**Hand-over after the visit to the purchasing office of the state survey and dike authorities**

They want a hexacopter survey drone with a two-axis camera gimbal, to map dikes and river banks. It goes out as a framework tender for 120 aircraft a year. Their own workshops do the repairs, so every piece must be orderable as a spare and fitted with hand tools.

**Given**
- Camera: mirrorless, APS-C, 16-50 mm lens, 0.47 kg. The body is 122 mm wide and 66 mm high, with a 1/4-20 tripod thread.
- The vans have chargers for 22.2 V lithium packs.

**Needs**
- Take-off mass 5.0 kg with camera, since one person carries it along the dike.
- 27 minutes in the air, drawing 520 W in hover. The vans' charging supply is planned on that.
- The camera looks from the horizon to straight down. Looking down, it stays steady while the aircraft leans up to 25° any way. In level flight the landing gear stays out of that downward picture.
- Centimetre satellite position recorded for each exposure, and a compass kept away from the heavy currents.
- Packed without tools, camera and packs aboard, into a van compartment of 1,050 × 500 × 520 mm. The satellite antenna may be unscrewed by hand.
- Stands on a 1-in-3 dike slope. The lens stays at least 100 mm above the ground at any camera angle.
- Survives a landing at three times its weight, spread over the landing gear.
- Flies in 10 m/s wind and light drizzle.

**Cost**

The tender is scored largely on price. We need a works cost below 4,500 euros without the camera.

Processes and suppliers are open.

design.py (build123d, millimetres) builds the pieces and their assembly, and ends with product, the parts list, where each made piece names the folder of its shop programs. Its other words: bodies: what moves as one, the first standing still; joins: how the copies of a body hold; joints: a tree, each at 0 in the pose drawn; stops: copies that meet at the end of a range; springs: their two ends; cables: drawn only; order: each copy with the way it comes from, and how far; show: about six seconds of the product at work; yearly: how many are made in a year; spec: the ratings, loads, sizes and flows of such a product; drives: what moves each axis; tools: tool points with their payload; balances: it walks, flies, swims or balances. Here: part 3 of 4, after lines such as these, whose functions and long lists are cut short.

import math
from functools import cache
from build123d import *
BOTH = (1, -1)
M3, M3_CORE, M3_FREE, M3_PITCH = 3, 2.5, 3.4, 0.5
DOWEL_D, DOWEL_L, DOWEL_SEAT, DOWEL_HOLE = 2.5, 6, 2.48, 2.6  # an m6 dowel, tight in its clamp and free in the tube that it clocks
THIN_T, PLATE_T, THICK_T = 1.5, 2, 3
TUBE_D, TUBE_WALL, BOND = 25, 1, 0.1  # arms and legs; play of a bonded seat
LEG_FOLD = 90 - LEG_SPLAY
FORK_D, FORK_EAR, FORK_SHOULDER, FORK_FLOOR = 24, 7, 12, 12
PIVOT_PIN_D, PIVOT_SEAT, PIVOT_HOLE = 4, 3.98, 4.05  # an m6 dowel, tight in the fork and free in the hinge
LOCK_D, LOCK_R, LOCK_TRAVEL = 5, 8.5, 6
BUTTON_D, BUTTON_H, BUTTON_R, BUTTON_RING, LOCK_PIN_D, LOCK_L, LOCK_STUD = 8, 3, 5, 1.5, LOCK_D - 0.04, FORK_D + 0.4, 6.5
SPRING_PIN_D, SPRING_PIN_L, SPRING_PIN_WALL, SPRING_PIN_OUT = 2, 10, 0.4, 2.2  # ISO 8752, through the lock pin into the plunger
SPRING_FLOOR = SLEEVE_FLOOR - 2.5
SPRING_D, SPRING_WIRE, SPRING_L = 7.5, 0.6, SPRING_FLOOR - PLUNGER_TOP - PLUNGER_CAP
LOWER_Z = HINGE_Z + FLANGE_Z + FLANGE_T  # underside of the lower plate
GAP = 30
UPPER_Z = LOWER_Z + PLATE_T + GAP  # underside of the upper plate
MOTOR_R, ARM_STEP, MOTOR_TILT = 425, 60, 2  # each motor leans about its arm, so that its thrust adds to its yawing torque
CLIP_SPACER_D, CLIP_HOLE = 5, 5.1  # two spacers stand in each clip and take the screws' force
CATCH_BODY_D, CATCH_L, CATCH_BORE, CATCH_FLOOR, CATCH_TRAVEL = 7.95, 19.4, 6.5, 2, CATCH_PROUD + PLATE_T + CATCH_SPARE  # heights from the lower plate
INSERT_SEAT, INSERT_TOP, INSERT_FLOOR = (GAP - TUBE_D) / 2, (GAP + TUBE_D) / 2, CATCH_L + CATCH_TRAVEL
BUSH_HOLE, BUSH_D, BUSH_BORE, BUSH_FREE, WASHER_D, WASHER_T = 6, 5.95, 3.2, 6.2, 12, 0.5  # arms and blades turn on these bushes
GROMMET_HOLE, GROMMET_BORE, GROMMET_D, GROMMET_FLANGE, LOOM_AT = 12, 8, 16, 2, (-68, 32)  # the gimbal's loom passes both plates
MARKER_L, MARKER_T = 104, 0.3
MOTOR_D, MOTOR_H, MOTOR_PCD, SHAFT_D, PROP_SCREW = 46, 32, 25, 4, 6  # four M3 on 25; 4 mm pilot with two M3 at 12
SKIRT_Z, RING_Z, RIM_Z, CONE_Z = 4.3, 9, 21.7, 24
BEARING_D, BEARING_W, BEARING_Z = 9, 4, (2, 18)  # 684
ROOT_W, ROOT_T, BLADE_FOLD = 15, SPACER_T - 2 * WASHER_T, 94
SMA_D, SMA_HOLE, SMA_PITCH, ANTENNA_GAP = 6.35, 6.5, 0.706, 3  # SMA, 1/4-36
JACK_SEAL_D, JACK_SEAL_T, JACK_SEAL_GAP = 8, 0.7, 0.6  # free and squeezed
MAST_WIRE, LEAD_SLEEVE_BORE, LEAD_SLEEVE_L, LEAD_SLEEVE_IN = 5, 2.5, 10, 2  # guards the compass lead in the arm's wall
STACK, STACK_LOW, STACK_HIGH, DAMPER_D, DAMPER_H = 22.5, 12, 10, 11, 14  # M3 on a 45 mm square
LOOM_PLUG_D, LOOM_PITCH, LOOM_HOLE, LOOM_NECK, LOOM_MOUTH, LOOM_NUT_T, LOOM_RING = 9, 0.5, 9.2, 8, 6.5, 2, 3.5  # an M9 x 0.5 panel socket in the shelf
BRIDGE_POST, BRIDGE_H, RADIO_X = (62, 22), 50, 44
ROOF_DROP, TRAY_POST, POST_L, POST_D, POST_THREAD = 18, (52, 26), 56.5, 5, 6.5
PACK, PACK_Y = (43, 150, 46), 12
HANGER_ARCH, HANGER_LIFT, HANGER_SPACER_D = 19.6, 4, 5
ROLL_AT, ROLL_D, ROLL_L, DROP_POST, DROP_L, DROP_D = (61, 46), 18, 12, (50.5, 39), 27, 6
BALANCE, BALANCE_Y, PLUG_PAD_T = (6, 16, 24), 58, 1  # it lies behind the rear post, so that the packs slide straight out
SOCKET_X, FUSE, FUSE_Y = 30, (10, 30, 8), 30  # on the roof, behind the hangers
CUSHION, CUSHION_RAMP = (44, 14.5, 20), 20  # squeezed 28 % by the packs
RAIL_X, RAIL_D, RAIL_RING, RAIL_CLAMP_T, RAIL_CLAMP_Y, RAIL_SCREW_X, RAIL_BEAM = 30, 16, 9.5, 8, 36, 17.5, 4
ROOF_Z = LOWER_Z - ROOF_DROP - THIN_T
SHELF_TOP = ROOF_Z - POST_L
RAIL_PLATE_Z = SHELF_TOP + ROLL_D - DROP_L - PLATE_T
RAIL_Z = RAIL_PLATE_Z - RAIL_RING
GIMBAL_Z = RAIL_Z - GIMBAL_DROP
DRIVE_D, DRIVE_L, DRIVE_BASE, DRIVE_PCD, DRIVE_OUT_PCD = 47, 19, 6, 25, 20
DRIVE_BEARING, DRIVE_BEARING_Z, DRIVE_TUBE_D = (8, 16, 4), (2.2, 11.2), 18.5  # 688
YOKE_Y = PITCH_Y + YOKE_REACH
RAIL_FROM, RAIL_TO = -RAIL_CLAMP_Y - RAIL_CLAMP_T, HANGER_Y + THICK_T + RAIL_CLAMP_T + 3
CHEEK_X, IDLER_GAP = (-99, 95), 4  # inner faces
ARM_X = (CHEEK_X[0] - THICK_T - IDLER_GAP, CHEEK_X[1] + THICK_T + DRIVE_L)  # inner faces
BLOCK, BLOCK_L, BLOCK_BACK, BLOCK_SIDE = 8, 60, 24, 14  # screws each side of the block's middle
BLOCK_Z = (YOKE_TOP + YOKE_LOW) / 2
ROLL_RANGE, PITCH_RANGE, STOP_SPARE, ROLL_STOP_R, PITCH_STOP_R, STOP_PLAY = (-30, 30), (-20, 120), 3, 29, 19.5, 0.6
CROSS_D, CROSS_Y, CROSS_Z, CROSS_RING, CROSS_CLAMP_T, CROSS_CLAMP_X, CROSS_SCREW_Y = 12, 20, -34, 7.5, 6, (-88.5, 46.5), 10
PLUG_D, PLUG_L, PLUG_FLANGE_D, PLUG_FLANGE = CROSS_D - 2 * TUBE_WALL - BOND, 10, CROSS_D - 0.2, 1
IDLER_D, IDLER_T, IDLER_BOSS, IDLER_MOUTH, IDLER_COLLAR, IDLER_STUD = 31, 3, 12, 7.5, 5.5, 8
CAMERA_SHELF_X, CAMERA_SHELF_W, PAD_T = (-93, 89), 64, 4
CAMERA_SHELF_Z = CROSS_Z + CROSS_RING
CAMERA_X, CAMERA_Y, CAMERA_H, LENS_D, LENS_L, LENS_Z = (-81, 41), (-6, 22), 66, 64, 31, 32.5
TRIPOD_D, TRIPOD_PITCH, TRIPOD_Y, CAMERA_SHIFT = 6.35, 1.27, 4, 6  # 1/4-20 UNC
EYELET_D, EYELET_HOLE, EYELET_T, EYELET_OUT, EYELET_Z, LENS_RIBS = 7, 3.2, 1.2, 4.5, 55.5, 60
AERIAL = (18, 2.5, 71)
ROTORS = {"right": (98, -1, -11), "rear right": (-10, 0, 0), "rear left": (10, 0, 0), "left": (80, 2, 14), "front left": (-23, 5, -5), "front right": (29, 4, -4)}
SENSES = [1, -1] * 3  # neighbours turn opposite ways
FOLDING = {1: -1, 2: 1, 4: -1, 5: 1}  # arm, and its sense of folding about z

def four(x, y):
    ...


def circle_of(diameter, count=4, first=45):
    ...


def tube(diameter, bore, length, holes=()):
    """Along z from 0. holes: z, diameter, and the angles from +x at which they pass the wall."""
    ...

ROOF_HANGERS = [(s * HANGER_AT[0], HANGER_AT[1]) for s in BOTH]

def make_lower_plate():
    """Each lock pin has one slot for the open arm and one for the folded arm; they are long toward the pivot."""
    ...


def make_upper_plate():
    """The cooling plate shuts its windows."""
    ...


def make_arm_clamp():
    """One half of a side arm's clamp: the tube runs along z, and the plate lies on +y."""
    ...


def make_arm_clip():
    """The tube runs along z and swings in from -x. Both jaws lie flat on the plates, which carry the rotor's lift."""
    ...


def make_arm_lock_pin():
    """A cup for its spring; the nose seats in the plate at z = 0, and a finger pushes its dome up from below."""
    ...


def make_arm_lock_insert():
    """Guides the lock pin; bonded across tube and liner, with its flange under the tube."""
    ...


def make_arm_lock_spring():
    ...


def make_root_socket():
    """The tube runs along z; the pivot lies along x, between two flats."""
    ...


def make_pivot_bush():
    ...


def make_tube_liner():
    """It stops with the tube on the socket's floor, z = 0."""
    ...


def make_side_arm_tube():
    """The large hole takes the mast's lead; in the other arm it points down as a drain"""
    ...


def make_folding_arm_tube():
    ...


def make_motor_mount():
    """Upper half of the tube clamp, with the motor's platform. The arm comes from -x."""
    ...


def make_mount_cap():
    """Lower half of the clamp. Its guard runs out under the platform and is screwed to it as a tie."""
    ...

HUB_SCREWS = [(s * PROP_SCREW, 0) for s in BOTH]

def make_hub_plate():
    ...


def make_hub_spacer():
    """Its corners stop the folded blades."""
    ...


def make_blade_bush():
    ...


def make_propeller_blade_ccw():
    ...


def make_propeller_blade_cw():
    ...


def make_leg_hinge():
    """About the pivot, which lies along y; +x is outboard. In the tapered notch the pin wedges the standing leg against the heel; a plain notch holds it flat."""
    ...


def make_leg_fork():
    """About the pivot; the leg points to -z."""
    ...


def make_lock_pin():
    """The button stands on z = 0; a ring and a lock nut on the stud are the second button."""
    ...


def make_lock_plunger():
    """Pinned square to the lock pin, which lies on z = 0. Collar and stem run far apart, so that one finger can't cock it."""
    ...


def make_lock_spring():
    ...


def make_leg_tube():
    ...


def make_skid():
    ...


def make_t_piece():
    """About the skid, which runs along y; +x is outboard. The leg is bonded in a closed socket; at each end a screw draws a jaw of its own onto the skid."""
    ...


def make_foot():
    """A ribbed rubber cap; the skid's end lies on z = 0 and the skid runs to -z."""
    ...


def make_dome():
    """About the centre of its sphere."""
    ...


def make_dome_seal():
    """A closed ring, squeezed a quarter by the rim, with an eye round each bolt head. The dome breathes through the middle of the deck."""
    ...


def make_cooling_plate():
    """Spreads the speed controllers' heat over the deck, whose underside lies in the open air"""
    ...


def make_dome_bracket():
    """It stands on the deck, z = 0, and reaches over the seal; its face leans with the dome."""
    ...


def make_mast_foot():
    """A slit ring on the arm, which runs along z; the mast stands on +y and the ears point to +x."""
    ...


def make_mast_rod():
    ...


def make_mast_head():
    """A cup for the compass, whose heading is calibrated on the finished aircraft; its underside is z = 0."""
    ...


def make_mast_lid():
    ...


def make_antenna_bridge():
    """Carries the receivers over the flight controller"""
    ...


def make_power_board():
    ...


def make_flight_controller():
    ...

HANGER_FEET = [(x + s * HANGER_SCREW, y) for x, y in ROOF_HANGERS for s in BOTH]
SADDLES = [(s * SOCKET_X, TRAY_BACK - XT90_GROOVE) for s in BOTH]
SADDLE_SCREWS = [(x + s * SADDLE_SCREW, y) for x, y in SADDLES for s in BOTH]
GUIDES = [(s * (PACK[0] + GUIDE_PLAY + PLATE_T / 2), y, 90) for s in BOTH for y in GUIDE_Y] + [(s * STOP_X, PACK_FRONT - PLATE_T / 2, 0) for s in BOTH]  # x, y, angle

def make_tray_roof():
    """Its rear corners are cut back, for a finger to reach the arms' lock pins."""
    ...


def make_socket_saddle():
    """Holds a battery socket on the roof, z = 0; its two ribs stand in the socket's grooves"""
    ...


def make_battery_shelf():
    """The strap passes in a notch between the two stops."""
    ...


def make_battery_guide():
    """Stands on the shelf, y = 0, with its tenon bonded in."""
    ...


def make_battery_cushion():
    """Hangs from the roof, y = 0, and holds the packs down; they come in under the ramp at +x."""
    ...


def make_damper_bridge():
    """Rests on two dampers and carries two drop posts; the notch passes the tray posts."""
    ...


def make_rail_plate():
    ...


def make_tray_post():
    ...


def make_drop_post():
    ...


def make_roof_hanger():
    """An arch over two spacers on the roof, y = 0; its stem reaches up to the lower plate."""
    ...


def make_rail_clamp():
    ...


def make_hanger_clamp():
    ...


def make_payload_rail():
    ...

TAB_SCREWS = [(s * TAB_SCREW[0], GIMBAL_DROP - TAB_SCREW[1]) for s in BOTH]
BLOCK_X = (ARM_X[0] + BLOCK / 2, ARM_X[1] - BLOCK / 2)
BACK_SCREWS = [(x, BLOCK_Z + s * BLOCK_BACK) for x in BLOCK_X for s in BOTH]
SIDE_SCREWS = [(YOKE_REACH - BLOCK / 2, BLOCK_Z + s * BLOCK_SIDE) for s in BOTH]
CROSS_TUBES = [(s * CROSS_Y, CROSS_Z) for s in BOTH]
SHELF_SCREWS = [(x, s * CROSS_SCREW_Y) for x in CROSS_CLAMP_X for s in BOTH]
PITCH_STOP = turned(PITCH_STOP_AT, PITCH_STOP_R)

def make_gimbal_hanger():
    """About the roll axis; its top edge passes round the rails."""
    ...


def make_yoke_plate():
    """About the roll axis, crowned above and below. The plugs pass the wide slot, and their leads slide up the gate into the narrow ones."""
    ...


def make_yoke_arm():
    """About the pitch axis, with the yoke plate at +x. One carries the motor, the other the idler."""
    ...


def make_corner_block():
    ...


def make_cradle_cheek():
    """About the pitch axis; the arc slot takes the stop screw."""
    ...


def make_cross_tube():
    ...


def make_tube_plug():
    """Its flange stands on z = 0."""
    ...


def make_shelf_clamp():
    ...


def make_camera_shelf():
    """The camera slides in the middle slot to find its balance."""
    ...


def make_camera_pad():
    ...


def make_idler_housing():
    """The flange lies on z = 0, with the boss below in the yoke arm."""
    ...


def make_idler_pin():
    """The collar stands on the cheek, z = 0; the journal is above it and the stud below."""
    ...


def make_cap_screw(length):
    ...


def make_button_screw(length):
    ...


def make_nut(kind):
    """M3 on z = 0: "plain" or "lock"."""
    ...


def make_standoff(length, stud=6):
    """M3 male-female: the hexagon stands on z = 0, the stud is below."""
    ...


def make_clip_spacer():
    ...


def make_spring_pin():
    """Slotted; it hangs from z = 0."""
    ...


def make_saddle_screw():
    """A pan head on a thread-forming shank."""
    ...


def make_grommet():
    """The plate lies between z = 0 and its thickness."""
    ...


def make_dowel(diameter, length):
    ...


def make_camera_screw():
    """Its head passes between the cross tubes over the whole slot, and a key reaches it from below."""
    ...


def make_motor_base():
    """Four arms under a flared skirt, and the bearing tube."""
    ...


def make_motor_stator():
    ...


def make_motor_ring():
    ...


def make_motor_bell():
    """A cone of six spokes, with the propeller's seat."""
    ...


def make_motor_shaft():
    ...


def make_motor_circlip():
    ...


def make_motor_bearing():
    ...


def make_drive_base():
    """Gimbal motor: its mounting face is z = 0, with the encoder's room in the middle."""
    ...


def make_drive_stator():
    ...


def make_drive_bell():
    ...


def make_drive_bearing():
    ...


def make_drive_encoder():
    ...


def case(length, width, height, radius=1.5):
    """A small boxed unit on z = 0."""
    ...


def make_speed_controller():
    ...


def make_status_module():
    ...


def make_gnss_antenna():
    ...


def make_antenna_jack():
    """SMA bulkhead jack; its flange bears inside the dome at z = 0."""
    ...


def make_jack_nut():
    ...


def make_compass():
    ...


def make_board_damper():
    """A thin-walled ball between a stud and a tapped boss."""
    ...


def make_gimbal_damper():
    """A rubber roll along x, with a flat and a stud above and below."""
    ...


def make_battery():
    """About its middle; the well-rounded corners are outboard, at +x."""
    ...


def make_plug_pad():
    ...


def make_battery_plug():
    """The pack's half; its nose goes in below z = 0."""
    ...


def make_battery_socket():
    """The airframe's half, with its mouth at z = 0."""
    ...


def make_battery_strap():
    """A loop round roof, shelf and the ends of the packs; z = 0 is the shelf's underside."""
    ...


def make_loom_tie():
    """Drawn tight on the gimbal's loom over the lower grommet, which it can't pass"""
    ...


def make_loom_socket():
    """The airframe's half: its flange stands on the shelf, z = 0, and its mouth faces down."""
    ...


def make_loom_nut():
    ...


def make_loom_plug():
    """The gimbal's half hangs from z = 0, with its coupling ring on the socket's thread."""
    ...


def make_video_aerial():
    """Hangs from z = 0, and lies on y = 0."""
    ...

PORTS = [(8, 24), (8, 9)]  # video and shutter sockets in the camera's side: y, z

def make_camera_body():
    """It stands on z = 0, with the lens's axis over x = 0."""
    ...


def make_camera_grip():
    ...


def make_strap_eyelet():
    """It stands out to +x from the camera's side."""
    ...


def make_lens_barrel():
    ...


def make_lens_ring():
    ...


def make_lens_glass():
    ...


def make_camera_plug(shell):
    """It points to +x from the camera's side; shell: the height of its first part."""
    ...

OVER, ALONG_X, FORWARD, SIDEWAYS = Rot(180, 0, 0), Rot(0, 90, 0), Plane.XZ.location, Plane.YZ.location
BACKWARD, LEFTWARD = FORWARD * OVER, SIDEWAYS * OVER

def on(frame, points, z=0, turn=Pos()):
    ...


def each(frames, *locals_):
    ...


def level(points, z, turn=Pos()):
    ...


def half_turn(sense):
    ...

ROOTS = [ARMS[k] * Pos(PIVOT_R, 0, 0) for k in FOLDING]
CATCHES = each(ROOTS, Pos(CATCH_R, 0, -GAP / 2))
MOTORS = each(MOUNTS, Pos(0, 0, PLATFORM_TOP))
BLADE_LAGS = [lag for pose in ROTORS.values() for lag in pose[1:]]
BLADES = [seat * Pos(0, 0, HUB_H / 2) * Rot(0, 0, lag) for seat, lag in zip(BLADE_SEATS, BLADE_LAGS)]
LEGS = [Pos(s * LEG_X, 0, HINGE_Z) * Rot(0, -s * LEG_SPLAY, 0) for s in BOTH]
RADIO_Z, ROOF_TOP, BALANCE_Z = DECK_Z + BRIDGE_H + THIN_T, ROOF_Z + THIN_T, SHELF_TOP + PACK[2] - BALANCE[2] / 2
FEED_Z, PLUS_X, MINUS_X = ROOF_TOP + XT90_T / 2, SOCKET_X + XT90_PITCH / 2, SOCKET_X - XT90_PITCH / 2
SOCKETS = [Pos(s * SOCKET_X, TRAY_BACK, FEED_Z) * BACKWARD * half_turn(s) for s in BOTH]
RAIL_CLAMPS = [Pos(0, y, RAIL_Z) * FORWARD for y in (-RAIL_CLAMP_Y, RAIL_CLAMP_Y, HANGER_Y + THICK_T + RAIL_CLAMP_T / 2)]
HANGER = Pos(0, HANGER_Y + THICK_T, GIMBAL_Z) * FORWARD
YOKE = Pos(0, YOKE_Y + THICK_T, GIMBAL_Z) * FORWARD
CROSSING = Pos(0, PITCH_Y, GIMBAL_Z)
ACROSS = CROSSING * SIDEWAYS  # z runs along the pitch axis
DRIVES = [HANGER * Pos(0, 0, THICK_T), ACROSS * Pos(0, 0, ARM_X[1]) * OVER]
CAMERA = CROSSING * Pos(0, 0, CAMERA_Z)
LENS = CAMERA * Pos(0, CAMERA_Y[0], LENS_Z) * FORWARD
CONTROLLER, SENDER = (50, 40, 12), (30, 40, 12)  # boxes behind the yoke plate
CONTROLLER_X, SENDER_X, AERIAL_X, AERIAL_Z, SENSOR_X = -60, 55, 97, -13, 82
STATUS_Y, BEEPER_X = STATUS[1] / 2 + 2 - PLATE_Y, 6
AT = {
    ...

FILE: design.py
    "Bridge standoff": level(four(*BRIDGE_POST), RADIO_Z - THIN_T, OVER),
    "Bridge screw": level(four(*BRIDGE_POST), UPPER_Z, OVER),
    "Antenna bridge": [Pos(0, 0, RADIO_Z - THIN_T)],
    "Bridge nut": level(four(*BRIDGE_POST), RADIO_Z),
    "GNSS receiver": [Pos(0, 0, RADIO_Z)],
    "Telemetry radio": [Pos(-RADIO_X, 0, RADIO_Z)],
    "Radio control receiver": [Pos(RADIO_X, 0, RADIO_Z)],
    "Status module": [Pos(0, STATUS_Y, LOWER_Z + PLATE_T)],
    "Beeper": [Pos(BEEPER_X, STATUS_Y, LOWER_Z) * OVER],
    "Roof standoff": level(four(*TRAY_POST), LOWER_Z - ROOF_DROP),
    "Roof hanger": level(ROOF_HANGERS, LOWER_Z - ROOF_DROP, FORWARD),
    "Hanger spacer": level(HANGER_FEET, ROOF_TOP),
    "Tray screw": level(four(*TRAY_POST) + ROOF_HANGERS, LOWER_Z + PLATE_T),
    "Tray roof": [Pos(0, 0, ROOF_Z)],
    "Roof screw": level(HANGER_FEET, ROOF_Z, OVER),
    "Tray post": level(four(*TRAY_POST), SHELF_TOP),
    "Battery shelf": [Pos(0, 0, SHELF_TOP - PLATE_T)],
    "Battery guide": [Pos(x, y, SHELF_TOP) * Rot(0, 0, angle) * FORWARD * Pos(0, 0, -PLATE_T / 2) for x, y, angle in GUIDES],
    "Shelf screw": level(four(*TRAY_POST), SHELF_TOP - PLATE_T, OVER),
    "Gimbal damper": [Pos(x, y, SHELF_TOP + ROLL_D / 2) * Rot(0, 0, math.copysign(45, x * y)) for x, y in four(*ROLL_AT)],
    "Damper nut": level(four(*ROLL_AT), SHELF_TOP - PLATE_T, OVER) + level(four(*ROLL_AT), SHELF_TOP + ROLL_D + THIN_T),
    "Damper bridge": [Pos(0, 0, SHELF_TOP + ROLL_D) * half_turn(s) for s in BOTH],
    "Drop post": level(four(*DROP_POST), RAIL_PLATE_Z + PLATE_T),
    "Drop post screw": level(four(*DROP_POST), SHELF_TOP + ROLL_D + THIN_T) + level(four(*DROP_POST), RAIL_PLATE_Z, OVER),
    "Rail plate": [Pos(0, 0, RAIL_PLATE_Z)],
    "Rail clamp": RAIL_CLAMPS[:2],
    "Hanger clamp": RAIL_CLAMPS[2:],
    "Rail screw": [Pos(s * RAIL_SCREW_X, clamp.position.Y, RAIL_Z - RAIL_BEAM) * OVER for clamp in RAIL_CLAMPS for s in BOTH],
    "Rail nut": [Pos(s * RAIL_SCREW_X, clamp.position.Y, RAIL_PLATE_Z + PLATE_T * (k < 2)) for k, clamp in enumerate(RAIL_CLAMPS) for s in BOTH],
    "Payload rail": [Pos(s * RAIL_X, RAIL_TO, RAIL_Z) * FORWARD for s in BOTH],
    "Battery": [Pos(s * PACK[0] / 2, PACK_Y, SHELF_TOP + PACK[2] / 2) * half_turn(s) for s in BOTH],
    "Battery cushion": [Pos(-CUSHION[2] / 2, PACK_Y, ROOF_Z) * SIDEWAYS],
    "Plug pad": [Pos(-PACK[0], BALANCE_Y, BALANCE_Z) * LEFTWARD],
    "Balance plug": [Pos(-PACK[0] - PLUG_PAD_T, BALANCE_Y, BALANCE_Z) * LEFTWARD],
    "Battery plug": SOCKETS,
    "Battery socket": SOCKETS,
    "Socket saddle": level(SADDLES, ROOF_TOP),
    "Saddle screw": level(SADDLE_SCREWS, ROOF_Z, OVER),
    "Main fuse": level([(s * PLUS_X, FUSE_Y) for s in BOTH], ROOF_TOP),
    "Battery strap": [Pos(0, PACK_Y, SHELF_TOP - PLATE_T)],
    "Gimbal hanger": [HANGER],
    "Hanger screw": on(HANGER, TAB_SCREWS, THICK_T),
    "Roll stop screw": on(HANGER, [(0, ROLL_STOP_R)], 0, OVER),
    "Roll stop post": on(HANGER, [(0, ROLL_STOP_R)], THICK_T),
    "Gimbal motor base": DRIVES,
    "Gimbal motor stator": DRIVES,
    "Gimbal motor encoder": DRIVES,
    "Gimbal motor bearing": each(DRIVES, *[Pos(0, 0, z) for z in DRIVE_BEARING_Z]),
    "Gimbal motor bell": DRIVES,
    "Gimbal base screw, thread lock": [p for drive in DRIVES for p in on(drive, circle_of(DRIVE_PCD), -THICK_T, OVER)],
    "Gimbal bell screw, thread lock": [p for drive in DRIVES for p in on(drive, circle_of(DRIVE_OUT_PCD), DRIVE_L + THICK_T)],
    "Yoke plate": [YOKE],
    "Corner block": [Pos(x, YOKE_Y - BLOCK / 2, GIMBAL_Z + BLOCK_Z) for x in BLOCK_X],
    "Yoke arm": [ACROSS * Pos(0, 0, ARM_X[0] - THICK_T), ACROSS * Pos(0, 0, ARM_X[1])],
    "Yoke screw": on(ACROSS, SIDE_SCREWS, ARM_X[0] - THICK_T, OVER) + on(ACROSS, SIDE_SCREWS, ARM_X[1] + THICK_T) + on(YOKE, BACK_SCREWS, 0, OVER),
    "Idler housing": [ACROSS * Pos(0, 0, ARM_X[0])],
    "Idler screw, thread lock": on(ACROSS, circle_of(DRIVE_PCD), ARM_X[0] - THICK_T, OVER),
    "Idler bearing outer ring": [ACROSS * Pos(0, 0, ARM_X[0] + IDLER_T - BEARING_W)],
    "Idler bearing inner ring": [ACROSS * Pos(0, 0, ARM_X[0] + IDLER_T - BEARING_W)],
    "Idler pin": [ACROSS * Pos(0, 0, CHEEK_X[0] - THICK_T) * OVER],
    "Idler nut": [ACROSS * Pos(0, 0, CHEEK_X[0])],
    "Pitch stop screw": on(ACROSS, [PITCH_STOP], ARM_X[0] - THICK_T, OVER),
    "Pitch stop nut": on(ACROSS, [PITCH_STOP], ARM_X[0]),
    "Gimbal controller": on(YOKE, [(CONTROLLER_X, 2)], 0, OVER),
    "Video sender": on(YOKE, [(SENDER_X, 6)], 0, OVER),
    "Blade aerial": [Pos(AERIAL_X, YOKE_Y + THICK_T, GIMBAL_Z + AERIAL_Z), Pos(CONTROLLER_X - CONTROLLER[0] / 2, YOKE_Y + THICK_T + AERIAL[0] / 2, GIMBAL_Z + AERIAL_Z + 3) * Rot(0, 0, 90)],
    "Cradle cheek": [ACROSS * Pos(0, 0, CHEEK_X[0] - THICK_T), ACROSS * Pos(0, 0, CHEEK_X[1])],
    "Cross tube": on(ACROSS, CROSS_TUBES, CHEEK_X[0] + PLUG_FLANGE),
    "Tube plug": on(ACROSS, CROSS_TUBES, CHEEK_X[0] + PLUG_FLANGE, OVER) + on(ACROSS, CROSS_TUBES, CHEEK_X[1] - PLUG_FLANGE),
    "Cheek screw": on(ACROSS, CROSS_TUBES, CHEEK_X[0] - THICK_T, OVER) + on(ACROSS, CROSS_TUBES, CHEEK_X[1] + THICK_T),
    "Shelf clamp": [ACROSS * Pos(0, CROSS_Z, x) for x in CROSS_CLAMP_X],
    "Camera shelf": [CROSSING * Pos(0, 0, CAMERA_SHELF_Z)],
    "Shelf clamp screw": on(CROSSING, SHELF_SCREWS, CAMERA_SHELF_Z + PLATE_T),
    "Shelf clamp nut": on(CROSSING, SHELF_SCREWS, CROSS_Z - CROSS_RING, OVER),
    "Cradle sensor": [CROSSING * Pos(SENSOR_X, 0, CAMERA_SHELF_Z + PLATE_T)],
    "Camera pad": [CROSSING * Pos(0, 0, CAMERA_SHELF_Z + PLATE_T)],
    "Camera screw": [CROSSING * Pos(0, TRIPOD_Y, CAMERA_SHELF_Z) * OVER],
    "Camera body": [CAMERA],
    "Camera grip": [CAMERA],
    "Strap eyelet": [CAMERA * Pos(x, sum(CAMERA_Y) / 2, EYELET_Z) * half_turn(-s) for x, s in zip(CAMERA_X, BOTH)],
    "Lens barrel": [LENS],
    "Lens ring": [LENS],
    "Lens glass": [LENS],
    "Video plug": [CAMERA * Pos(CAMERA_X[1], *PORTS[0])],
    "Shutter plug": [CAMERA * Pos(CAMERA_X[1], *PORTS[1])],
}


def all_of(name, piece):
    return [place * piece for place in AT[name]]


if __name__ == "__main__":
    assembly = Compound(children=[
        *all_of("Lower plate", make_lower_plate()),  # Lower plate
        *all_of("Upper plate", make_upper_plate()),  # Upper plate
        *all_of("Arm clamp", make_arm_clamp()),  # Arm clamp
        *all_of("Arm clip", make_arm_clip()),  # Arm clip
        *all_of("Clip spacer", make_clip_spacer()),  # Clip spacer
        *all_of("Clip screw", make_button_screw(6)),  # Clip screw
        *all_of("Arm lock insert", make_arm_lock_insert()),  # Arm lock insert
        *all_of("Arm lock spring", make_arm_lock_spring()),  # Arm lock spring
        *all_of("Arm lock pin", make_arm_lock_pin()),  # Arm lock pin
        *all_of("Clamp dowel", make_dowel(DOWEL_D, DOWEL_L)),  # Clamp dowel
        *all_of("Side arm tube", make_side_arm_tube()),  # Side arm tube
        *all_of("Folding arm tube", make_folding_arm_tube()),  # Folding arm tube
        *all_of("Root socket", make_root_socket()),  # Root socket
        *all_of("Tube liner", make_tube_liner()),  # Tube liner
        *all_of("Pivot bush", make_pivot_bush()),  # Pivot bush
        *all_of("Pivot washer", tube(WASHER_D, BUSH_FREE, WASHER_T)),  # Pivot washer
        *all_of("Arm marker", tube(TUBE_D + 2 * MARKER_T, TUBE_D + 0.04, MARKER_L)),  # Arm marker
        *all_of("Frame bolt", make_cap_screw(40)),  # Frame bolt
        *all_of("Frame nut", make_nut("lock")),  # Frame nut
        *all_of("Motor mount", make_motor_mount()),  # Motor mount
        *all_of("Mount dowel", make_dowel(DOWEL_D, DOWEL_L)),  # Mount dowel
        *all_of("Mount cap", make_mount_cap()),  # Mount cap
        *all_of("Guard screw", make_button_screw(10)),  # Guard screw
        *all_of("Pinch screw", make_cap_screw(16)),  # Pinch screw
        *all_of("Motor screw, thread lock", make_cap_screw(6)),  # Motor screw, thread lock
        *all_of("Motor base", make_motor_base()),  # Motor base
        *all_of("Motor stator", make_motor_stator()),  # Motor stator
        *all_of("Motor bearing", make_motor_bearing()),  # Motor bearing
        *all_of("Motor magnet ring", make_motor_ring()),  # Motor magnet ring
        *all_of("Motor bell", make_motor_bell()),  # Motor bell
        *all_of("Motor shaft", make_motor_shaft()),  # Motor shaft
        *all_of("Motor circlip", make_motor_circlip()),  # Motor circlip
        *all_of("Hub plate", make_hub_plate()),  # Hub plate
        *all_of("Hub spacer", make_hub_spacer()),  # Hub spacer
        *all_of("Hub screw, thread lock", make_cap_screw(12)),  # Hub screw, thread lock
        *all_of("Propeller blade CCW", make_propeller_blade_ccw()),  # Propeller blade CCW
        *all_of("Propeller blade CW", make_propeller_blade_cw()),  # Propeller blade CW
        *all_of("Blade bush", make_blade_bush()),  # Blade bush
        *all_of("Friction washer", tube(WASHER_D, BUSH_FREE, WASHER_T)),  # Friction washer
        *all_of("Wave washer", tube(WASHER_D, BUSH_FREE, WASHER_T)),  # Wave washer
        *all_of("Fold screw", make_cap_screw(14)),  # Fold screw
        *all_of("Fold nut", make_nut("lock")),  # Fold nut

        *all_of("Leg hinge", make_leg_hinge()),  # Leg hinge
        *all_of("Leg spacer", make_clip_spacer()),  # Leg spacer
        *all_of("Leg hinge screw", make_button_screw(10)),  # Leg hinge screw
        *all_of("Leg spacer screw", make_button_screw(6)),  # Leg spacer screw
        *all_of("Leg fork", make_leg_fork()),  # Leg fork
        *all_of("Leg pivot pin", make_dowel(PIVOT_PIN_D, FORK_D)),  # Leg pivot pin
        *all_of("Lock pin", make_lock_pin()),  # Lock pin
        *all_of("Button ring", tube(BUTTON_D, BUSH_BORE, BUTTON_RING)),  # Button ring
        *all_of("Lock nut", make_nut("lock")),  # Lock nut
        *all_of("Lock plunger", make_lock_plunger()),  # Lock plunger
        *all_of("Spring pin", make_spring_pin()),  # Spring pin
        *all_of("Lock spring", make_lock_spring()),  # Lock spring
        *all_of("Leg tube", make_leg_tube()),  # Leg tube
        *all_of("T-piece", make_t_piece()),  # T-piece
        *all_of("T-piece screw", make_cap_screw(20)),  # T-piece screw
        *all_of("T-piece nut", make_nut("lock")),  # T-piece nut
        *all_of("Skid", make_skid()),  # Skid
        *all_of("Foot", make_foot()),  # Foot
        *all_of("Dome", make_dome()),  # Dome
        *all_of("Dome seal", make_dome_seal()),  # Dome seal
        *all_of("Cooling plate", make_cooling_plate()),  # Cooling plate
        *all_of("Dome bracket", make_dome_bracket()),  # Dome bracket
        *all_of("Bracket screw", make_button_screw(6)),  # Bracket screw
        *all_of("Dome screw", make_button_screw(6)),  # Dome screw
        *all_of("Antenna jack", make_antenna_jack()),  # Antenna jack
        *all_of("Jack seal", tube(JACK_SEAL_D, SMA_HOLE, JACK_SEAL_T)),  # Jack seal
        *all_of("Jack nut", make_jack_nut()),  # Jack nut
        *all_of("GNSS antenna", make_gnss_antenna()),  # GNSS antenna
        *all_of("Mast foot", make_mast_foot()),  # Mast foot
        *all_of("Mast screw", make_cap_screw(12)),  # Mast screw
        *all_of("Mast rod", make_mast_rod()),  # Mast rod
        *all_of("Lead sleeve", tube(MAST_WIRE, LEAD_SLEEVE_BORE, LEAD_SLEEVE_L)),  # Lead sleeve
        *all_of("Mast head", make_mast_head()),  # Mast head
        *all_of("Compass", make_compass()),  # Compass
        *all_of("Mast lid", make_mast_lid()),  # Mast lid
        *all_of("Frame standoff", make_standoff(GAP, 8)),  # Frame standoff
        *all_of("Grommet", make_grommet()),  # Grommet
        *all_of("Loom tie", make_loom_tie()),  # Loom tie
        *all_of("Loom socket", make_loom_socket()),  # Loom socket
        *all_of("Loom nut", make_loom_nut()),  # Loom nut
        *all_of("Loom plug", make_loom_plug()),  # Loom plug
        *all_of("Stack nut", make_nut("lock")),  # Stack nut
        *all_of("Power board standoff", make_standoff(STACK_LOW)),  # Power board standoff
        *all_of("Power board", make_power_board()),  # Power board
        *all_of("Controller standoff", make_standoff(STACK_HIGH)),  # Controller standoff
        *all_of("Controller damper", make_board_damper()),  # Controller damper
        *all_of("Flight controller", make_flight_controller()),  # Flight controller
        *all_of("Controller screw", make_button_screw(6)),  # Controller screw
        *all_of("Speed controller", make_speed_controller()),  # Speed controller
        *all_of("Bridge standoff", make_standoff(BRIDGE_H)),  # Bridge standoff
        *all_of("Bridge screw", make_button_screw(6)),  # Bridge screw
        *all_of("Antenna bridge", make_antenna_bridge()),  # Antenna bridge
        *all_of("Bridge nut", make_nut("lock")),  # Bridge nut
        *all_of("GNSS receiver", case(44, 2 * BRIDGE_POST[1], 12)),  # GNSS receiver
        *all_of("Telemetry radio", case(26, 2 * BRIDGE_POST[1], 10)),  # Telemetry radio
        *all_of("Radio control receiver", case(24, 2 * BRIDGE_POST[1], 10)),  # Radio control receiver
        *all_of("Status module", make_status_module()),  # Status module
        *all_of("Beeper", case(10, 10, 9.5)),  # Beeper
        *all_of("Roof standoff", make_standoff(ROOF_DROP)),  # Roof standoff
        *all_of("Roof hanger", make_roof_hanger()),  # Roof hanger
        *all_of("Hanger spacer", tube(HANGER_SPACER_D, BUSH_BORE, HANGER_LIFT)),  # Hanger spacer
        *all_of("Tray screw", make_button_screw(6)),  # Tray screw
        *all_of("Tray roof", make_tray_roof()),  # Tray roof
        *all_of("Roof screw", make_button_screw(10)),  # Roof screw
        *all_of("Tray post", make_tray_post()),  # Tray post
        *all_of("Battery shelf", make_battery_shelf()),  # Battery shelf
        *all_of("Battery guide", make_battery_guide()),  # Battery guide
        *all_of("Shelf screw", make_button_screw(6)),  # Shelf screw
        *all_of("Gimbal damper", make_gimbal_damper()),  # Gimbal damper
        *all_of("Damper nut", make_nut("lock")),  # Damper nut
        *all_of("Damper bridge", make_damper_bridge()),  # Damper bridge
        *all_of("Drop post", make_drop_post()),  # Drop post
        *all_of("Drop post screw", make_button_screw(6)),  # Drop post screw
        *all_of("Rail plate", make_rail_plate()),  # Rail plate
        *all_of("Rail clamp", make_rail_clamp()),  # Rail clamp
        *all_of("Hanger clamp", make_hanger_clamp()),  # Hanger clamp
        *all_of("Rail screw", make_cap_screw(20)),  # Rail screw
        *all_of("Rail nut", make_nut("lock")),  # Rail nut
        *all_of("Payload rail", make_payload_rail()),  # Payload rail
        *all_of("Battery", make_battery()),  # Battery
        *all_of("Battery cushion", make_battery_cushion()),  # Battery cushion
        *all_of("Plug pad", make_plug_pad()),  # Plug pad
        *all_of("Balance plug", case(*BALANCE[1:], BALANCE[0])),  # Balance plug
        *all_of("Battery plug", make_battery_plug()),  # Battery plug
        *all_of("Battery socket", make_battery_socket()),  # Battery socket
        *all_of("Socket saddle", make_socket_saddle()),  # Socket saddle
        *all_of("Saddle screw", make_saddle_screw()),  # Saddle screw
        *all_of("Main fuse", case(*FUSE)),  # Main fuse
        *all_of("Battery strap", make_battery_strap()),  # Battery strap
        *all_of("Gimbal hanger", make_gimbal_hanger()),  # Gimbal hanger
        *all_of("Hanger screw", make_button_screw(10)),  # Hanger screw
        *all_of("Roll stop screw", make_button_screw(8)),  # Roll stop screw
        *all_of("Roll stop post", make_drop_post()),  # Roll stop post
        *all_of("Gimbal motor base", make_drive_base()),  # Gimbal motor base
        *all_of("Gimbal motor stator", make_drive_stator()),  # Gimbal motor stator
        *all_of("Gimbal motor encoder", make_drive_encoder()),  # Gimbal motor encoder
        *all_of("Gimbal motor bearing", make_drive_bearing()),  # Gimbal motor bearing
        *all_of("Gimbal motor bell", make_drive_bell()),  # Gimbal motor bell
        *all_of("Gimbal base screw, thread lock", make_button_screw(6)),  # Gimbal base screw, thread lock
        *all_of("Gimbal bell screw, thread lock", make_button_screw(6)),  # Gimbal bell screw, thread lock
        *all_of("Yoke plate", make_yoke_plate()),  # Yoke plate
        *all_of("Corner block", make_corner_block()),  # Corner block
        *all_of("Yoke arm", make_yoke_arm()),  # Yoke arm
        *all_of("Yoke screw", make_button_screw(10)),  # Yoke screw
        *all_of("Idler housing", make_idler_housing()),  # Idler housing
        *all_of("Idler screw, thread lock", make_button_screw(6)),  # Idler screw, thread lock
        *all_of("Idler bearing outer ring", tube(BEARING_D, 5.7, BEARING_W)),  # Idler bearing outer ring
        *all_of("Idler bearing inner ring", tube(5.6, SHAFT_D, BEARING_W)),  # Idler bearing inner ring
        *all_of("Idler pin", make_idler_pin()),  # Idler pin
        *all_of("Idler nut", make_nut("lock")),  # Idler nut
        *all_of("Pitch stop screw", make_button_screw(10)),  # Pitch stop screw
        *all_of("Pitch stop nut", make_nut("plain")),  # Pitch stop nut
        *all_of("Gimbal controller", case(*CONTROLLER)),  # Gimbal controller
        *all_of("Video sender", case(*SENDER)),  # Video sender
        *all_of("Blade aerial", make_video_aerial()),  # Blade aerial
        *all_of("Cradle cheek", make_cradle_cheek()),  # Cradle cheek
        *all_of("Cross tube", make_cross_tube()),  # Cross tube
        *all_of("Tube plug", make_tube_plug()),  # Tube plug
        *all_of("Cheek screw", make_button_screw(10)),  # Cheek screw
        *all_of("Shelf clamp", make_shelf_clamp()),  # Shelf clamp
        *all_of("Camera shelf", make_camera_shelf()),  # Camera shelf
        *all_of("Shelf clamp screw", make_cap_screw(25)),  # Shelf clamp screw
        *all_of("Shelf clamp nut", make_nut("lock")),  # Shelf clamp nut
        *all_of("Cradle sensor", case(10, 18, 5)),  # Cradle sensor
        *all_of("Camera pad", make_camera_pad()),  # Camera pad
        *all_of("Camera screw", make_camera_screw()),  # Camera screw
        *all_of("Camera body", make_camera_body()),  # Camera body
        *all_of("Camera grip", make_camera_grip()),  # Camera grip
        *all_of("Strap eyelet", make_strap_eyelet()),  # Strap eyelet
        *all_of("Lens barrel", make_lens_barrel()),  # Lens barrel
        *all_of("Lens ring", make_lens_ring()),  # Lens ring
        *all_of("Lens glass", make_lens_glass()),  # Lens glass
        *all_of("Video plug", make_camera_plug(18)),  # Video plug
        *all_of("Shutter plug", make_camera_plug(11)),  # Shutter plug
    ])


# ---------------------------------------------------------------- the product

CARBON = "phenolic laminate"
GLASS = "phenolic laminate"
ALUMINIUM, HARD_ALUMINIUM, STAINLESS, ACETAL = "aluminium 6061-T6", "aluminium 7075-T6", "stainless steel 303", "acetal (POM)"
WEAVE, PLATE_WEAVE, BLACK, BRIGHT, DARK_STEEL, YELLOW = "#2e2f31 plastic", "#45484c plastic", "#1c1c1e anodised", "aluminium", "blackened steel", "#e6c93c plastic"
MOTOR = "brushless outrunner motor 4010, 370 KV, shaft 4, 22 A"
DRIVE = "brushless gimbal motor 4008, direct drive, 12 V 1.5 A, two 688 bearings, with magnetic encoder"
CAMERA_UNIT = "mirrorless camera, APS-C, with 16-50 mm lens"


def made(material, finish, *names, **more):
    return {name: {"folder": name.lower().replace(" ", "_").replace("-", "_"), "material": material, "finish": finish, **more} for name in names}


def standard(size, *names, finish="stainless steel"):
    return {name: {"bought": size, "finish": finish} for name in names}


def unit(what, material, finish, grams, *threads):
    return {"bought": what, "material": material, "finish": finish, "grams": grams, **({"threads": list(threads)} if threads else {})}


def thread(male, z0, z1, at=(0, 0), d=M3, pitch=M3_PITCH):
    return {"male": male, "d": d, "pitch": pitch, "from": [*at, z0], "to": [*at, z1]}


def standoff(length, stud=6):
    return unit(f"male-female hexagon standoff M3 x {length} + {stud}, 5.5 across flats, aluminium", "aluminium", BRIGHT, round(0.07 * length, 1), thread(True, 0, -stud), thread(False, length, length - 6.5))


# Screws and studs without a lock nut are set with medium thread lock; the dome's two have a nylon patch, and the camera's is held by its rubber pad.
PIECES = {
    **made(CARBON, PLATE_WEAVE, "Lower plate", "Upper plate", "Hub plate", "Tray roof", "Battery shelf", "Battery guide", "Damper bridge", "Rail plate", "Gimbal hanger", "Yoke plate", "Yoke arm", "Cradle cheek", "Camera shelf"),
    **made(CARBON, WEAVE, "Side arm tube", "Folding arm tube", "Leg tube", "Skid", "Payload rail", "Cross tube", "Mast rod"),
    **made(GLASS, "#b8b488 plastic", "Hub spacer", "Antenna bridge"),
    **made(ALUMINIUM, BLACK, "Arm clamp", "Root socket", "Motor mount", "Mount cap", "Dome bracket", "Roof hanger", "Rail clamp", "Hanger clamp", "Corner block", "Shelf clamp", "Idler housing"),
    **made(ALUMINIUM, BRIGHT, "Mast foot", "Mast head", "Mast lid", "Tray post", "Drop post", "Tube plug", "Tube liner", "Arm lock insert"),
    **made("aluminium 5052-H32", BLACK, "Cooling plate"),
    **made(HARD_ALUMINIUM, BLACK, "Leg hinge", "Leg fork"),
    **made(ALUMINIUM, BLACK, "Roll stop post", folder="drop_post"),
    **made(STAINLESS, "stainless steel", "Pivot bush", "Blade bush", "Arm lock pin", "Lock plunger", "Idler pin"),
    **made("stainless steel 420", "stainless steel", "Lock pin"),
    **made("stainless steel 304", "stainless steel", "Lock spring", "Arm lock spring"),
    **made(ACETAL, "black plastic", "Arm clip"),
    **made("PA6-GF30", "#3c3d40 plastic", "Propeller blade CCW", "Propeller blade CW"),
    **made("PA12", "#262628 plastic", "T-piece", "Socket saddle"),
    **made("rubber EPDM", "black rubber", "Foot", "Camera pad"),
    **made("foam", "black rubber", "Dome seal", "Battery cushion"),
    **made("ASA", YELLOW, "Dome"),
    **made("FR4", "green plastic", "Power board", "Flight controller"),
    **standard("ISO7380 M3x6", "Clip screw", "Leg spacer screw", finish=DARK_STEEL),
    **standard("ISO7380 M3x10", "Leg hinge screw", "Guard screw", finish=DARK_STEEL),
    **standard("ISO7380 M3x6", "Bracket screw", "Dome screw", "Controller screw", "Bridge screw", "Tray screw", "Shelf screw", "Drop post screw", "Gimbal base screw, thread lock", "Gimbal bell screw, thread lock", "Idler screw, thread lock"),
    **standard("ISO7380 M3x10", "Roof screw", "Hanger screw", "Yoke screw", "Cheek screw", "Pitch stop screw"),
    **standard("ISO7380 M3x8", "Roll stop screw"),
    **standard("ISO4762 M3x40", "Frame bolt", finish=DARK_STEEL),
    **standard("ISO4762 M3x6", "Motor screw, thread lock"),
    **standard("ISO4762 M3x12", "Hub screw, thread lock", "Mast screw"),
    **standard("ISO4762 M3x14", "Fold screw"),
    **standard("ISO4762 M3x16", "Pinch screw", finish=DARK_STEEL),
    **standard("ISO4762 M3x20", "Rail screw"),
    **standard("ISO4762 M3x20", "T-piece screw", finish=DARK_STEEL),
    **standard("ISO4762 M3x25", "Shelf clamp screw"),
    **standard("ISO10511 M3", "Fold nut", "Bridge nut", "Damper nut", "Rail nut", "Idler nut", "Shelf clamp nut", "Lock nut"),
    **standard("ISO10511 M3", "Frame nut", "T-piece nut", finish=DARK_STEEL),
    **standard("ISO10511 M3", "Stack nut", finish="#6a3a78 paint"),
    **standard("ISO4032 M3", "Pitch stop nut"),
    **standard("TAPPING 2.9x9.5", "Saddle screw"),
    **standard(f"ISO2338 {DOWEL_D}x{DOWEL_L}", "Clamp dowel", "Mount dowel"),
    **standard(f"ISO2338 {PIVOT_PIN_D}x{FORK_D}", "Leg pivot pin"),
    **standard("BEARING 684", "Idler bearing outer ring", "Idler bearing inner ring"),
    **dict.fromkeys(["Clip spacer", "Leg spacer"], unit(f"round standoff {CLIP_SPACER_D} x {GAP}, tapped M3 at both ends, aluminium", "aluminium", BRIGHT, 1.4, thread(False, 0, POST_THREAD), thread(False, GAP, GAP - POST_THREAD))),
    **dict.fromkeys(["Pivot washer", "Friction washer"], unit("nylon shim washer 6.2 x 12 x 0.5", "PA6", "white plastic", 0.05)),
    "Wave washer": unit("wave spring washer 6.2 x 12 x 0.2, free height 1.1, 30 N at 0.5", "stainless spring steel", "stainless steel", 0.13),
    "Spring pin": {**unit(f"slotted spring pin ISO 8752 {SPRING_PIN_D} x {SPRING_PIN_L}", "stainless spring steel", "stainless steel", 0.15), "flexible": True},
    "Hanger spacer": unit(f"round spacer {BUSH_BORE} x {HANGER_SPACER_D} x {HANGER_LIFT}, aluminium", "aluminium", BRIGHT, 0.13),
    "Button ring": unit("stainless spacer washer 3.2 x 8 x 1.5", "stainless steel", "stainless steel", 0.5),
    "Frame standoff": standoff(GAP, 8), "Power board standoff": standoff(STACK_LOW), "Controller standoff": standoff(STACK_HIGH),
    "Bridge standoff": standoff(BRIDGE_H), "Roof standoff": standoff(ROOF_DROP),
    "Grommet": {**unit(f"rubber grommet for a {GROMMET_HOLE} mm hole, {GROMMET_HOLE} x {GROMMET_BORE}, {PLATE_T} mm panel", "rubber EPDM", "black rubber", 0.95), "flexible": True},
    "Loom tie": unit("nylon tie wrap, 2.5 wide, as cord grip on the loom", "PA6", "black plastic", 0.3),
    "Loom socket": unit("keyed panel socket M9 x 0.5, 7 poles, 3 A, on its lead", "PA6", "black plastic", 4, thread(True, 0, -LOOM_NECK, d=LOOM_PLUG_D, pitch=LOOM_PITCH)),
    "Loom nut": unit("panel nut M9 x 0.5", "brass", "nickel", 0.7, thread(False, 0, LOOM_NUT_T, d=LOOM_PLUG_D, pitch=LOOM_PITCH)),
    "Loom plug": unit("keyed cable plug with M9 x 0.5 coupling ring, 7 poles, 3 A, on its lead", "PA6", "black plastic", 3, thread(False, 0, LOOM_RING, d=LOOM_PLUG_D, pitch=LOOM_PITCH)),
    "Lead sleeve": unit(f"silicone sleeving {MAST_WIRE} x {LEAD_SLEEVE_BORE}, cut to {LEAD_SLEEVE_L}", "silicone", "black rubber", 0.2),
    "Arm marker": unit("adhesive-lined heat-shrink sleeve 30/15", "polyolefin", YELLOW, 2.5),
    "Motor base": unit(MOTOR, "aluminium", BRIGHT, 15, *[thread(False, 0, SKIRT_Z, p) for p in circle_of(MOTOR_PCD)]),
    "Motor stator": unit(MOTOR, "copper on silicon steel", "copper", 56),
    "Motor bearing": unit(MOTOR, "steel", "steel", 1),
    "Motor magnet ring": unit(MOTOR, "steel and magnets", "#1c1c1e paint", 31),
    "Motor bell": unit(MOTOR, "aluminium", BRIGHT, 10.5, *[thread(False, MOTOR_H, MOTOR_H - 5, p) for p in HUB_SCREWS]),
    "Motor shaft": unit(MOTOR, "steel", "steel", 3.6),
    "Motor circlip": unit(MOTOR, "steel", DARK_STEEL, 0.1),
    "Gimbal motor base": unit(DRIVE, "aluminium", "#3a3a3c paint", 18, *[thread(False, 0, 4, p) for p in circle_of(DRIVE_PCD)]),
    "Gimbal motor stator": unit(DRIVE, "copper on silicon steel", "copper", 40),
    "Gimbal motor encoder": unit(DRIVE, "FR4", "green plastic", 0.5),
    "Gimbal motor bearing": unit(DRIVE, "steel", "steel", 3),
    "Gimbal motor bell": unit(DRIVE, "aluminium, steel and magnets", "#3a3a3c paint", 34, *[thread(False, DRIVE_L, DRIVE_L - 3.5, p) for p in circle_of(DRIVE_OUT_PCD)]),
    "Speed controller": unit("brushless speed controller 40 A, 6S 25.2 V, with XT30 and signal plugs, on thermal tape", "FR4", "black plastic", 16),
    "Controller damper": unit(f"hollow silicone ball mount {DAMPER_D} x {DAMPER_H} M3, stud and tapped boss, 0.2 N/mm", "silicone", "black rubber", 1.2, thread(True, 0, -5), thread(False, DAMPER_H, DAMPER_H - 5)),  # about 30 Hz under the board
    "Gimbal damper": unit("rubber roll mount 18 x 12 M3, two studs", "rubber", "black rubber", 5, *[thread(True, s * ROLL_D / 2, s * (ROLL_D / 2 + 6.5)) for s in BOTH]),
    "GNSS receiver": unit("RTK satellite receiver and recorder with event input, 5 V 1 W, on foam tape", "ABS", "dark grey plastic", 30),
    "Telemetry radio": unit("telemetry radio 868 MHz with built-in aerial, 5 V 0.5 W, on foam tape", "ABS", "black plastic", 15),
    "Radio control receiver": unit("radio control receiver 2.4 GHz with built-in aerials, 5 V 0.3 W, on foam tape", "ABS", "black plastic", 12),
    "GNSS antenna": unit("helical satellite antenna, SMA", "PC", "#2a2a2c plastic", 25, thread(False, 0, 6, d=SMA_D, pitch=SMA_PITCH)),
    "Antenna jack": unit("SMA bulkhead jack on RG178 lead", "brass", "brass", 4, thread(True, 0, 9, d=SMA_D, pitch=SMA_PITCH)),
    "Jack seal": unit("sealing washer for SMA bulkhead jacks", "rubber EPDM", "black rubber", 0.02),
    "Jack nut": unit("SMA nut 1/4-36", "brass", "brass", 0.6, thread(False, 0, ANTENNA_GAP - JACK_SEAL_GAP, d=SMA_D, pitch=SMA_PITCH)),
    "Compass": unit("three-axis compass module, I2C, 5 V", "FR4", "green plastic", 2),
    "Status module": unit("status light and service socket module, 5 V 0.5 W, on foam tape", "ABS", "black plastic", 14),
    "Beeper": unit("piezo beeper 5 V", "ABS", "black plastic", 1.5),
    "Battery": unit("lithium polymer battery 6S 22.2 V 5.5 Ah, 25C, with protection and thermistor", "lithium polymer", "#23262c plastic", 700),
    "Plug pad": unit("double-sided foam tape, 1 mm", "foam", "black rubber", 0.2),
    "Balance plug": unit("keyed balancing plug for the packs, 14 poles, shrouded", "PA6", "#e0a030 plastic", 3),
    "Battery plug": unit("XT90 anti-spark battery plug, 90 A", "PA6", "black plastic", 8),
    "Battery socket": unit("XT90 socket, 90 A", "PA6", "black plastic", 8),
    "Main fuse": unit("in-line strip fuse 80 A, 32 V, in its sleeve, on foam tape", "PA6", "black plastic", 6),
    "Battery strap": unit("hook-and-loop battery strap 25 x 500", "fabric", "black fabric", 12),
    "Gimbal controller": unit("two-axis brushless gimbal controller with encoder inputs, 12 V 4 A, on foam tape", "ABS", "black plastic", 28),
    "Video sender": unit("video sender 5.8 GHz with HDMI input and two aerial sockets, 12 V 3 W, on foam tape", "ABS", "black plastic", 22),
    "Blade aerial": unit("flat printed aerial, self-adhesive", "FR4", "#2a2a2c plastic", 4),
    "Cradle sensor": unit("inertial sensor module for gimbals, 5 V, on foam tape", "ABS", "black plastic", 3),
    "Camera screw": unit("camera screw 1/4-20 UNC with hexagon socket", "stainless steel", "stainless steel", 4, thread(True, -PLATE_T - PAD_T + 1, -PLATE_T - PAD_T - 4.5, d=TRIPOD_D, pitch=TRIPOD_PITCH)),
    "Camera body": unit(CAMERA_UNIT, "PC", "#3c4046 plastic", 290, thread(False, 0, 6, (0, TRIPOD_Y), TRIPOD_D, TRIPOD_PITCH)),
    "Camera grip": unit(CAMERA_UNIT, "PC", "#1e1e20 plastic", 54),
    "Strap eyelet": unit(CAMERA_UNIT, "stainless steel", "stainless steel", 0.4),
    "Lens barrel": unit(CAMERA_UNIT, "PC", "#33363a plastic", 106),
    "Lens ring": unit(CAMERA_UNIT, "aluminium", BRIGHT, 5),
    "Lens glass": unit(CAMERA_UNIT, "glass", "#15121a plastic", 5),
    "Video plug": unit("micro HDMI plug on its lead", "PVC", "#9aa0a8 plastic", 5),
    "Shutter plug": unit("camera shutter and timing plug on its lead", "PVC", "black plastic", 4),
}


def copies(name, group=0, groups=1):
    """The names of a piece's copies: all, or one of so many equal groups."""
    count = len(AT[name]) // groups
    return [f"{name}-{group * count + k + 1}" for k in range(count)]


def share(names, group=0, groups=1):
    return [copy for name in names for copy in copies(name, group, groups)]


def xyz(vector):
    return [round(v, 5) for v in vector]


def spot(frame, *point):
    return xyz((frame * Pos(*point)).position)


def way(frame, *direction):
    return xyz((frame * Pos(*direction)).position - frame.position)


NAMES = list(ROTORS)
FIXED_MOTOR, TURNING_MOTOR = ["Motor base", "Motor stator", "Motor bearing"], ["Motor magnet ring", "Motor bell", "Motor shaft", "Motor circlip"]
FIXED_DRIVE = ["Gimbal motor base", "Gimbal motor stator", "Gimbal motor encoder", "Gimbal motor bearing"]
ARM_PARTS = ["Folding arm tube", "Root socket", "Tube liner", "Arm lock insert", "Arm lock spring"]
POD_PARTS = ["Motor mount", "Mount dowel", "Mount cap", "Pinch screw", "Guard screw", "Motor screw, thread lock", *FIXED_MOTOR]
LEG_PARTS = ["Leg fork", "Leg pivot pin", "Lock spring", "Leg tube", "T-piece", "T-piece screw", "T-piece nut", "Skid", "Foot"]
CAMERA_PARTS = ["Camera body", "Camera grip", "Strap eyelet", "Lens barrel", "Lens ring", "Lens glass"]
SIDES = ("right", "left")
BLADE_COPIES = [f"Propeller blade {'CW' if k % 2 else 'CCW'}-{k // 2 * 2 + j + 1}" for k in range(6) for j in range(2)]
BLADE_NAMES = [f"{name} blade {j}" for name in NAMES for j in "AB"]
TUBES = {0: "Side arm tube-1", 3: "Side arm tube-2", **{k: f"Folding arm tube-{n + 1}" for n, k in enumerate(FOLDING)}}
CARRIERS = [f"{name} arm" if k in FOLDING else "frame" for k, name in enumerate(NAMES)]

BODIES = {
    "frame": ["Lower plate-1"],
    **{CARRIERS[k]: share(ARM_PARTS, n, 4) + share(POD_PARTS, k, 6) + [f"Arm marker-{k - 3}"] * (k > 3) for n, k in enumerate(FOLDING)},
    **{f"{NAMES[k]} arm lock": [f"Arm lock pin-{n + 1}"] for n, k in enumerate(FOLDING)},
    **{f"{name} rotor": share([*TURNING_MOTOR, "Hub plate", "Hub spacer", "Hub screw, thread lock", "Blade bush", "Friction washer", "Wave washer", "Fold screw", "Fold nut"], k, 6) for k, name in enumerate(NAMES)},
    **{name: [copy] for name, copy in zip(BLADE_NAMES, BLADE_COPIES)},
    **{f"{side} leg": share(LEG_PARTS, k, 2) for k, side in enumerate(SIDES)},
    **{f"{side} lock": share(["Lock pin", "Button ring", "Lock nut", "Lock plunger", "Spring pin"], k, 2) for k, side in enumerate(SIDES)},
    "yoke": share(["Yoke plate", "Corner block", "Yoke arm", "Yoke screw", "Idler housing", "Idler screw, thread lock", "Idler bearing outer ring", "Pitch stop screw", "Pitch stop nut", "Gimbal controller", "Video sender", "Blade aerial"])
    + share(["Gimbal motor bell", "Gimbal bell screw, thread lock"], 0, 2) + share([*FIXED_DRIVE, "Gimbal base screw, thread lock"], 1, 2),
    "cradle": share(["Cradle cheek", "Cross tube", "Tube plug", "Cheek screw", "Shelf clamp", "Camera shelf", "Shelf clamp screw", "Shelf clamp nut", "Cradle sensor", "Camera pad", "Camera screw", "Video plug", "Shutter plug",
                     "Idler pin", "Idler nut", "Idler bearing inner ring", *CAMERA_PARTS]) + share(["Gimbal motor bell", "Gimbal bell screw, thread lock"], 1, 2),
}


def pairs(how, first, second):
    """Joins copy to copy; a shorter list is shared out over the longer."""
    a, b = [copies(x) if isinstance(x, str) else x for x in (first, second)]
    count = max(len(a), len(b))
    return [[a[k * len(a) // count], b[k * len(b) // count], how] for k in range(count)]


JOINS = [
    # Epoxy in the tubes' sockets, round the inserts and in the guides' mortises; retaining compound at the idler's bearing
    *pairs("glue", "Folding arm tube", "Arm lock insert"), *pairs("glue", "Tube liner", "Arm lock insert"), *pairs("glue", "Battery shelf", "Battery guide"),
    *pairs("glue", "Idler bearing outer ring", "Idler housing"), *pairs("glue", "Idler bearing inner ring", "Idler pin"),
    *pairs("glue", "Root socket", "Folding arm tube"), *pairs("glue", "Tube liner", "Folding arm tube"), *pairs("glue", "Leg fork", "Leg tube"), *pairs("glue", "T-piece", "Leg tube"),
    *pairs("glue", "Tube plug", copies("Cross tube") * 2), *pairs("glue", "Mast rod", ["Mast foot-1", "Mast head-1"]), *pairs("glue", "Mast head", ["Compass-1", "Mast lid-1"]),
    *pairs("glue", "Arm marker", [TUBES[4], TUBES[5]]),  # shrunk on over its own hot melt
    # Units, pads and seals stand on double-sided tape, the two packs are taped into one, and the grip is part of the camera's body
    *pairs("glue", "Tray roof", share(["Battery cushion", "Main fuse"])), [*copies("Battery"), "glue"],
    *pairs("glue", "Upper plate", ["Cooling plate-1", "Dome seal-1"]), *pairs("glue", "Cooling plate", "Speed controller"), *pairs("glue", "Lower plate", ["Status module-1", "Beeper-1"]),
    *pairs("glue", "Antenna bridge", share(["GNSS receiver", "Telemetry radio", "Radio control receiver"])),
    *pairs("glue", "Yoke plate", ["Gimbal controller-1", "Video sender-1", "Blade aerial-1"]), ["Blade aerial-2", "Gimbal controller-1", "glue"],
    *pairs("glue", "Camera shelf", ["Camera pad-1", "Cradle sensor-1"]), *pairs("glue", "Plug pad", ["Balance plug-1", "Battery-2"]), ["Camera grip-1", "Camera body-1", "glue"],
    *pairs("clamp", copies("Arm clamp", 0, 2), "Side arm tube"), *pairs("clamp", copies("Arm clamp", 1, 2), "Side arm tube"), ["Mast foot-1", TUBES[0], "clamp"],
    *[[f"{half}-{k + 1}", TUBES[k], "clamp"] for half in ("Motor mount", "Mount cap") for k in range(6)],
    *pairs("clamp", "T-piece", "Skid"),
    *[[clamp, rail, "clamp"] for clamp in share(["Rail clamp", "Hanger clamp"]) for rail in copies("Payload rail")],
    *[[clamp, cross, "clamp"] for clamp in copies("Shelf clamp") for cross in copies("Cross tube")],
    *pairs("tie", "Battery strap", "Battery"),  # the strap shuts by hook and loop
    *pairs("press", "Leg pivot pin", "Leg fork"), *pairs("press", "Spring pin", "Lock pin"), *pairs("press", "Spring pin", "Lock plunger"),
    *pairs("press", "Mount dowel", "Motor mount"), *pairs("press", "Clamp dowel", copies("Arm clamp", 0, 2)[::2]),
    *pairs("press", "Foot", "Skid"), *pairs("press", "Lead sleeve", "Mast rod"),  # the rubber pieces are stretched on or squeezed in
    *pairs("press", "Battery socket", "Battery plug"), *pairs("press", "Camera body", ["Video plug-1", "Shutter plug-1"]),  # plugs hold by their contacts' springs, and come out by hand
]


def in_line(k):
    """Turns rotor k until its blades lie along the arm, as they must before an arm folds."""
    hub, *lags = ROTORS[NAMES[k]]
    turn = (ARM_STEP * k - hub + 90) % 180 - 90
    return {f"{NAMES[k]} rotor": SENSES[k] * turn, **{name: -lag for name, lag in zip(BLADE_NAMES[2 * k:], lags) if lag}}


JOINTS = [
    *[{"name": f"{NAMES[k]} arm fold", "type": "hinge", "on": "frame", "moves": CARRIERS[k], "at": xyz(root.position), "axis": [0, 0, sense], "range": [0, ARM_STEP],
       "after": {f"{NAMES[k]} arm lock": CATCH_TRAVEL, **in_line(k), **in_line((k + sense) % 6)}, "holds_by": [f"Arm lock pin-{n + 1}", "Lower plate-1"]} for n, (root, (k, sense)) in enumerate(zip(ROOTS, FOLDING.items()))],
    *[{"name": f"{NAMES[k]} arm lock", "type": "slide", "on": CARRIERS[k], "moves": f"{NAMES[k]} arm lock", "at": xyz(catch.position), "axis": [0, 0, 1], "range": [0, CATCH_TRAVEL]} for catch, k in zip(CATCHES, FOLDING)],
    *[{"name": f"{name} rotor", "type": "hinge", "on": CARRIERS[k], "moves": f"{name} rotor", "at": xyz(MOTORS[k].position), "axis": way(MOTORS[k], 0, 0, SENSES[k])} for k, name in enumerate(NAMES)],
    *[{"name": name, "type": "hinge", "on": f"{NAMES[k // 2]} rotor", "moves": name, "at": xyz(BLADES[k].position), "axis": way(BLADES[k], 0, 0, 1), "range": [-BLADE_FOLD - BLADE_LAGS[k], BLADE_FOLD - BLADE_LAGS[k]],
       "holds_by": [f"Wave washer-{k + 1}", BLADE_COPIES[k]]} for k, name in enumerate(BLADE_NAMES)],
    *[{"name": f"{side} leg fold", "type": "hinge", "on": "frame", "moves": f"{side} leg", "at": xyz(LEGS[k].position), "axis": [0, -BOTH[k], 0], "range": [0, LEG_FOLD], "lifted": True,
       "after": {f"{side} leg lock": LOCK_TRAVEL}, "holds_by": [f"Lock pin-{k + 1}", f"Leg hinge-{k + 1}"]} for k, side in enumerate(SIDES)],
    *[{"name": f"{side} leg lock", "type": "slide", "on": f"{side} leg", "moves": f"{side} lock", "at": spot(LEGS[k], 0, 0, -LOCK_R), "axis": way(LEGS[k], 0, 0, -1), "range": [0, LOCK_TRAVEL]} for k, side in enumerate(SIDES)],
    {"name": "gimbal roll", "type": "hinge", "on": "frame", "moves": "yoke", "at": [0, YOKE_Y + THICK_T + DRIVE_L / 2, GIMBAL_Z], "axis": [0, 1, 0], "range": ROLL_RANGE},
    {"name": "gimbal pitch", "type": "hinge", "on": "yoke", "moves": "cradle", "at": xyz(CROSSING.position), "axis": [1, 0, 0], "range": PITCH_RANGE},
]
STOPS = [
    *[{"joint": f"{NAMES[k]} arm fold", "at": at, "between": [TUBES[k], f"Arm clip-{n + first}"]} for n, k in enumerate(FOLDING) for at, first in ((0, 1), (ARM_STEP, 5))],
    *[{"joint": f"{NAMES[k]} arm lock", "at": at, "between": [f"Arm lock pin-{n + 1}", other]} for n, k in enumerate(FOLDING) for at, other in ((0, "Lower plate-1"), (CATCH_TRAVEL, f"Arm lock insert-{n + 1}"))],
    *[{"joint": f"{side} leg fold", "at": at, "between": [f"Leg fork-{k + 1}", f"Leg hinge-{k + 1}"]} for k, side in enumerate(SIDES) for at in (0, LEG_FOLD)],
    *[{"joint": f"{side} leg lock", "at": at, "between": [f"Lock pin-{k + 1}", f"{piece}-{k + 1}"]} for k, side in enumerate(SIDES) for at, piece in ((0, "Leg hinge"), (LOCK_TRAVEL, "Leg fork"))],
]
SPRINGS = [
    *[{"copy": f"Lock spring-{k + 1}", "from": [f"{side} leg", spot(LEGS[k], 0, 0, -SPRING_FLOOR)], "to": [f"{side} lock", spot(LEGS[k], 0, 0, SPRING_L - SPRING_FLOOR)]} for k, side in enumerate(SIDES)],
    *[{"copy": f"Arm lock spring-{n + 1}", "from": [CARRIERS[k], spot(CATCHES[n], 0, 0, INSERT_FLOOR)], "to": [f"{NAMES[k]} arm lock", spot(CATCHES[n], 0, 0, CATCH_FLOOR)]} for n, k in enumerate(FOLDING)],
]

# Rotors: 370 rpm a volt gives 0.026 N m an ampere, 14 A lasting and 22 A at the peak; 7,500 rpm on a full battery.
# Gimbal: 0.2 N m an ampere, 0.75 A lasting and 1.5 A at the peak. The controller ends both ranges; the hard stops lie a little beyond.
MOTOR_DRIVES = [
    *[{"joint": f"{name} rotor", "by": [f"Motor stator-{k + 1}", f"Motor magnet ring-{k + 1}"], "rated": 0.35, "peak": 0.55, "speed": 45000} for k, name in enumerate(NAMES)],
    *[{"joint": f"gimbal {axis}", "by": [f"Gimbal motor stator-{k + 1}", f"Gimbal motor bell-{k + 1}"], "rated": 0.15, "peak": 0.3, "speed": speed} for k, (axis, speed) in enumerate((("roll", 120), ("pitch", 90)))],
]
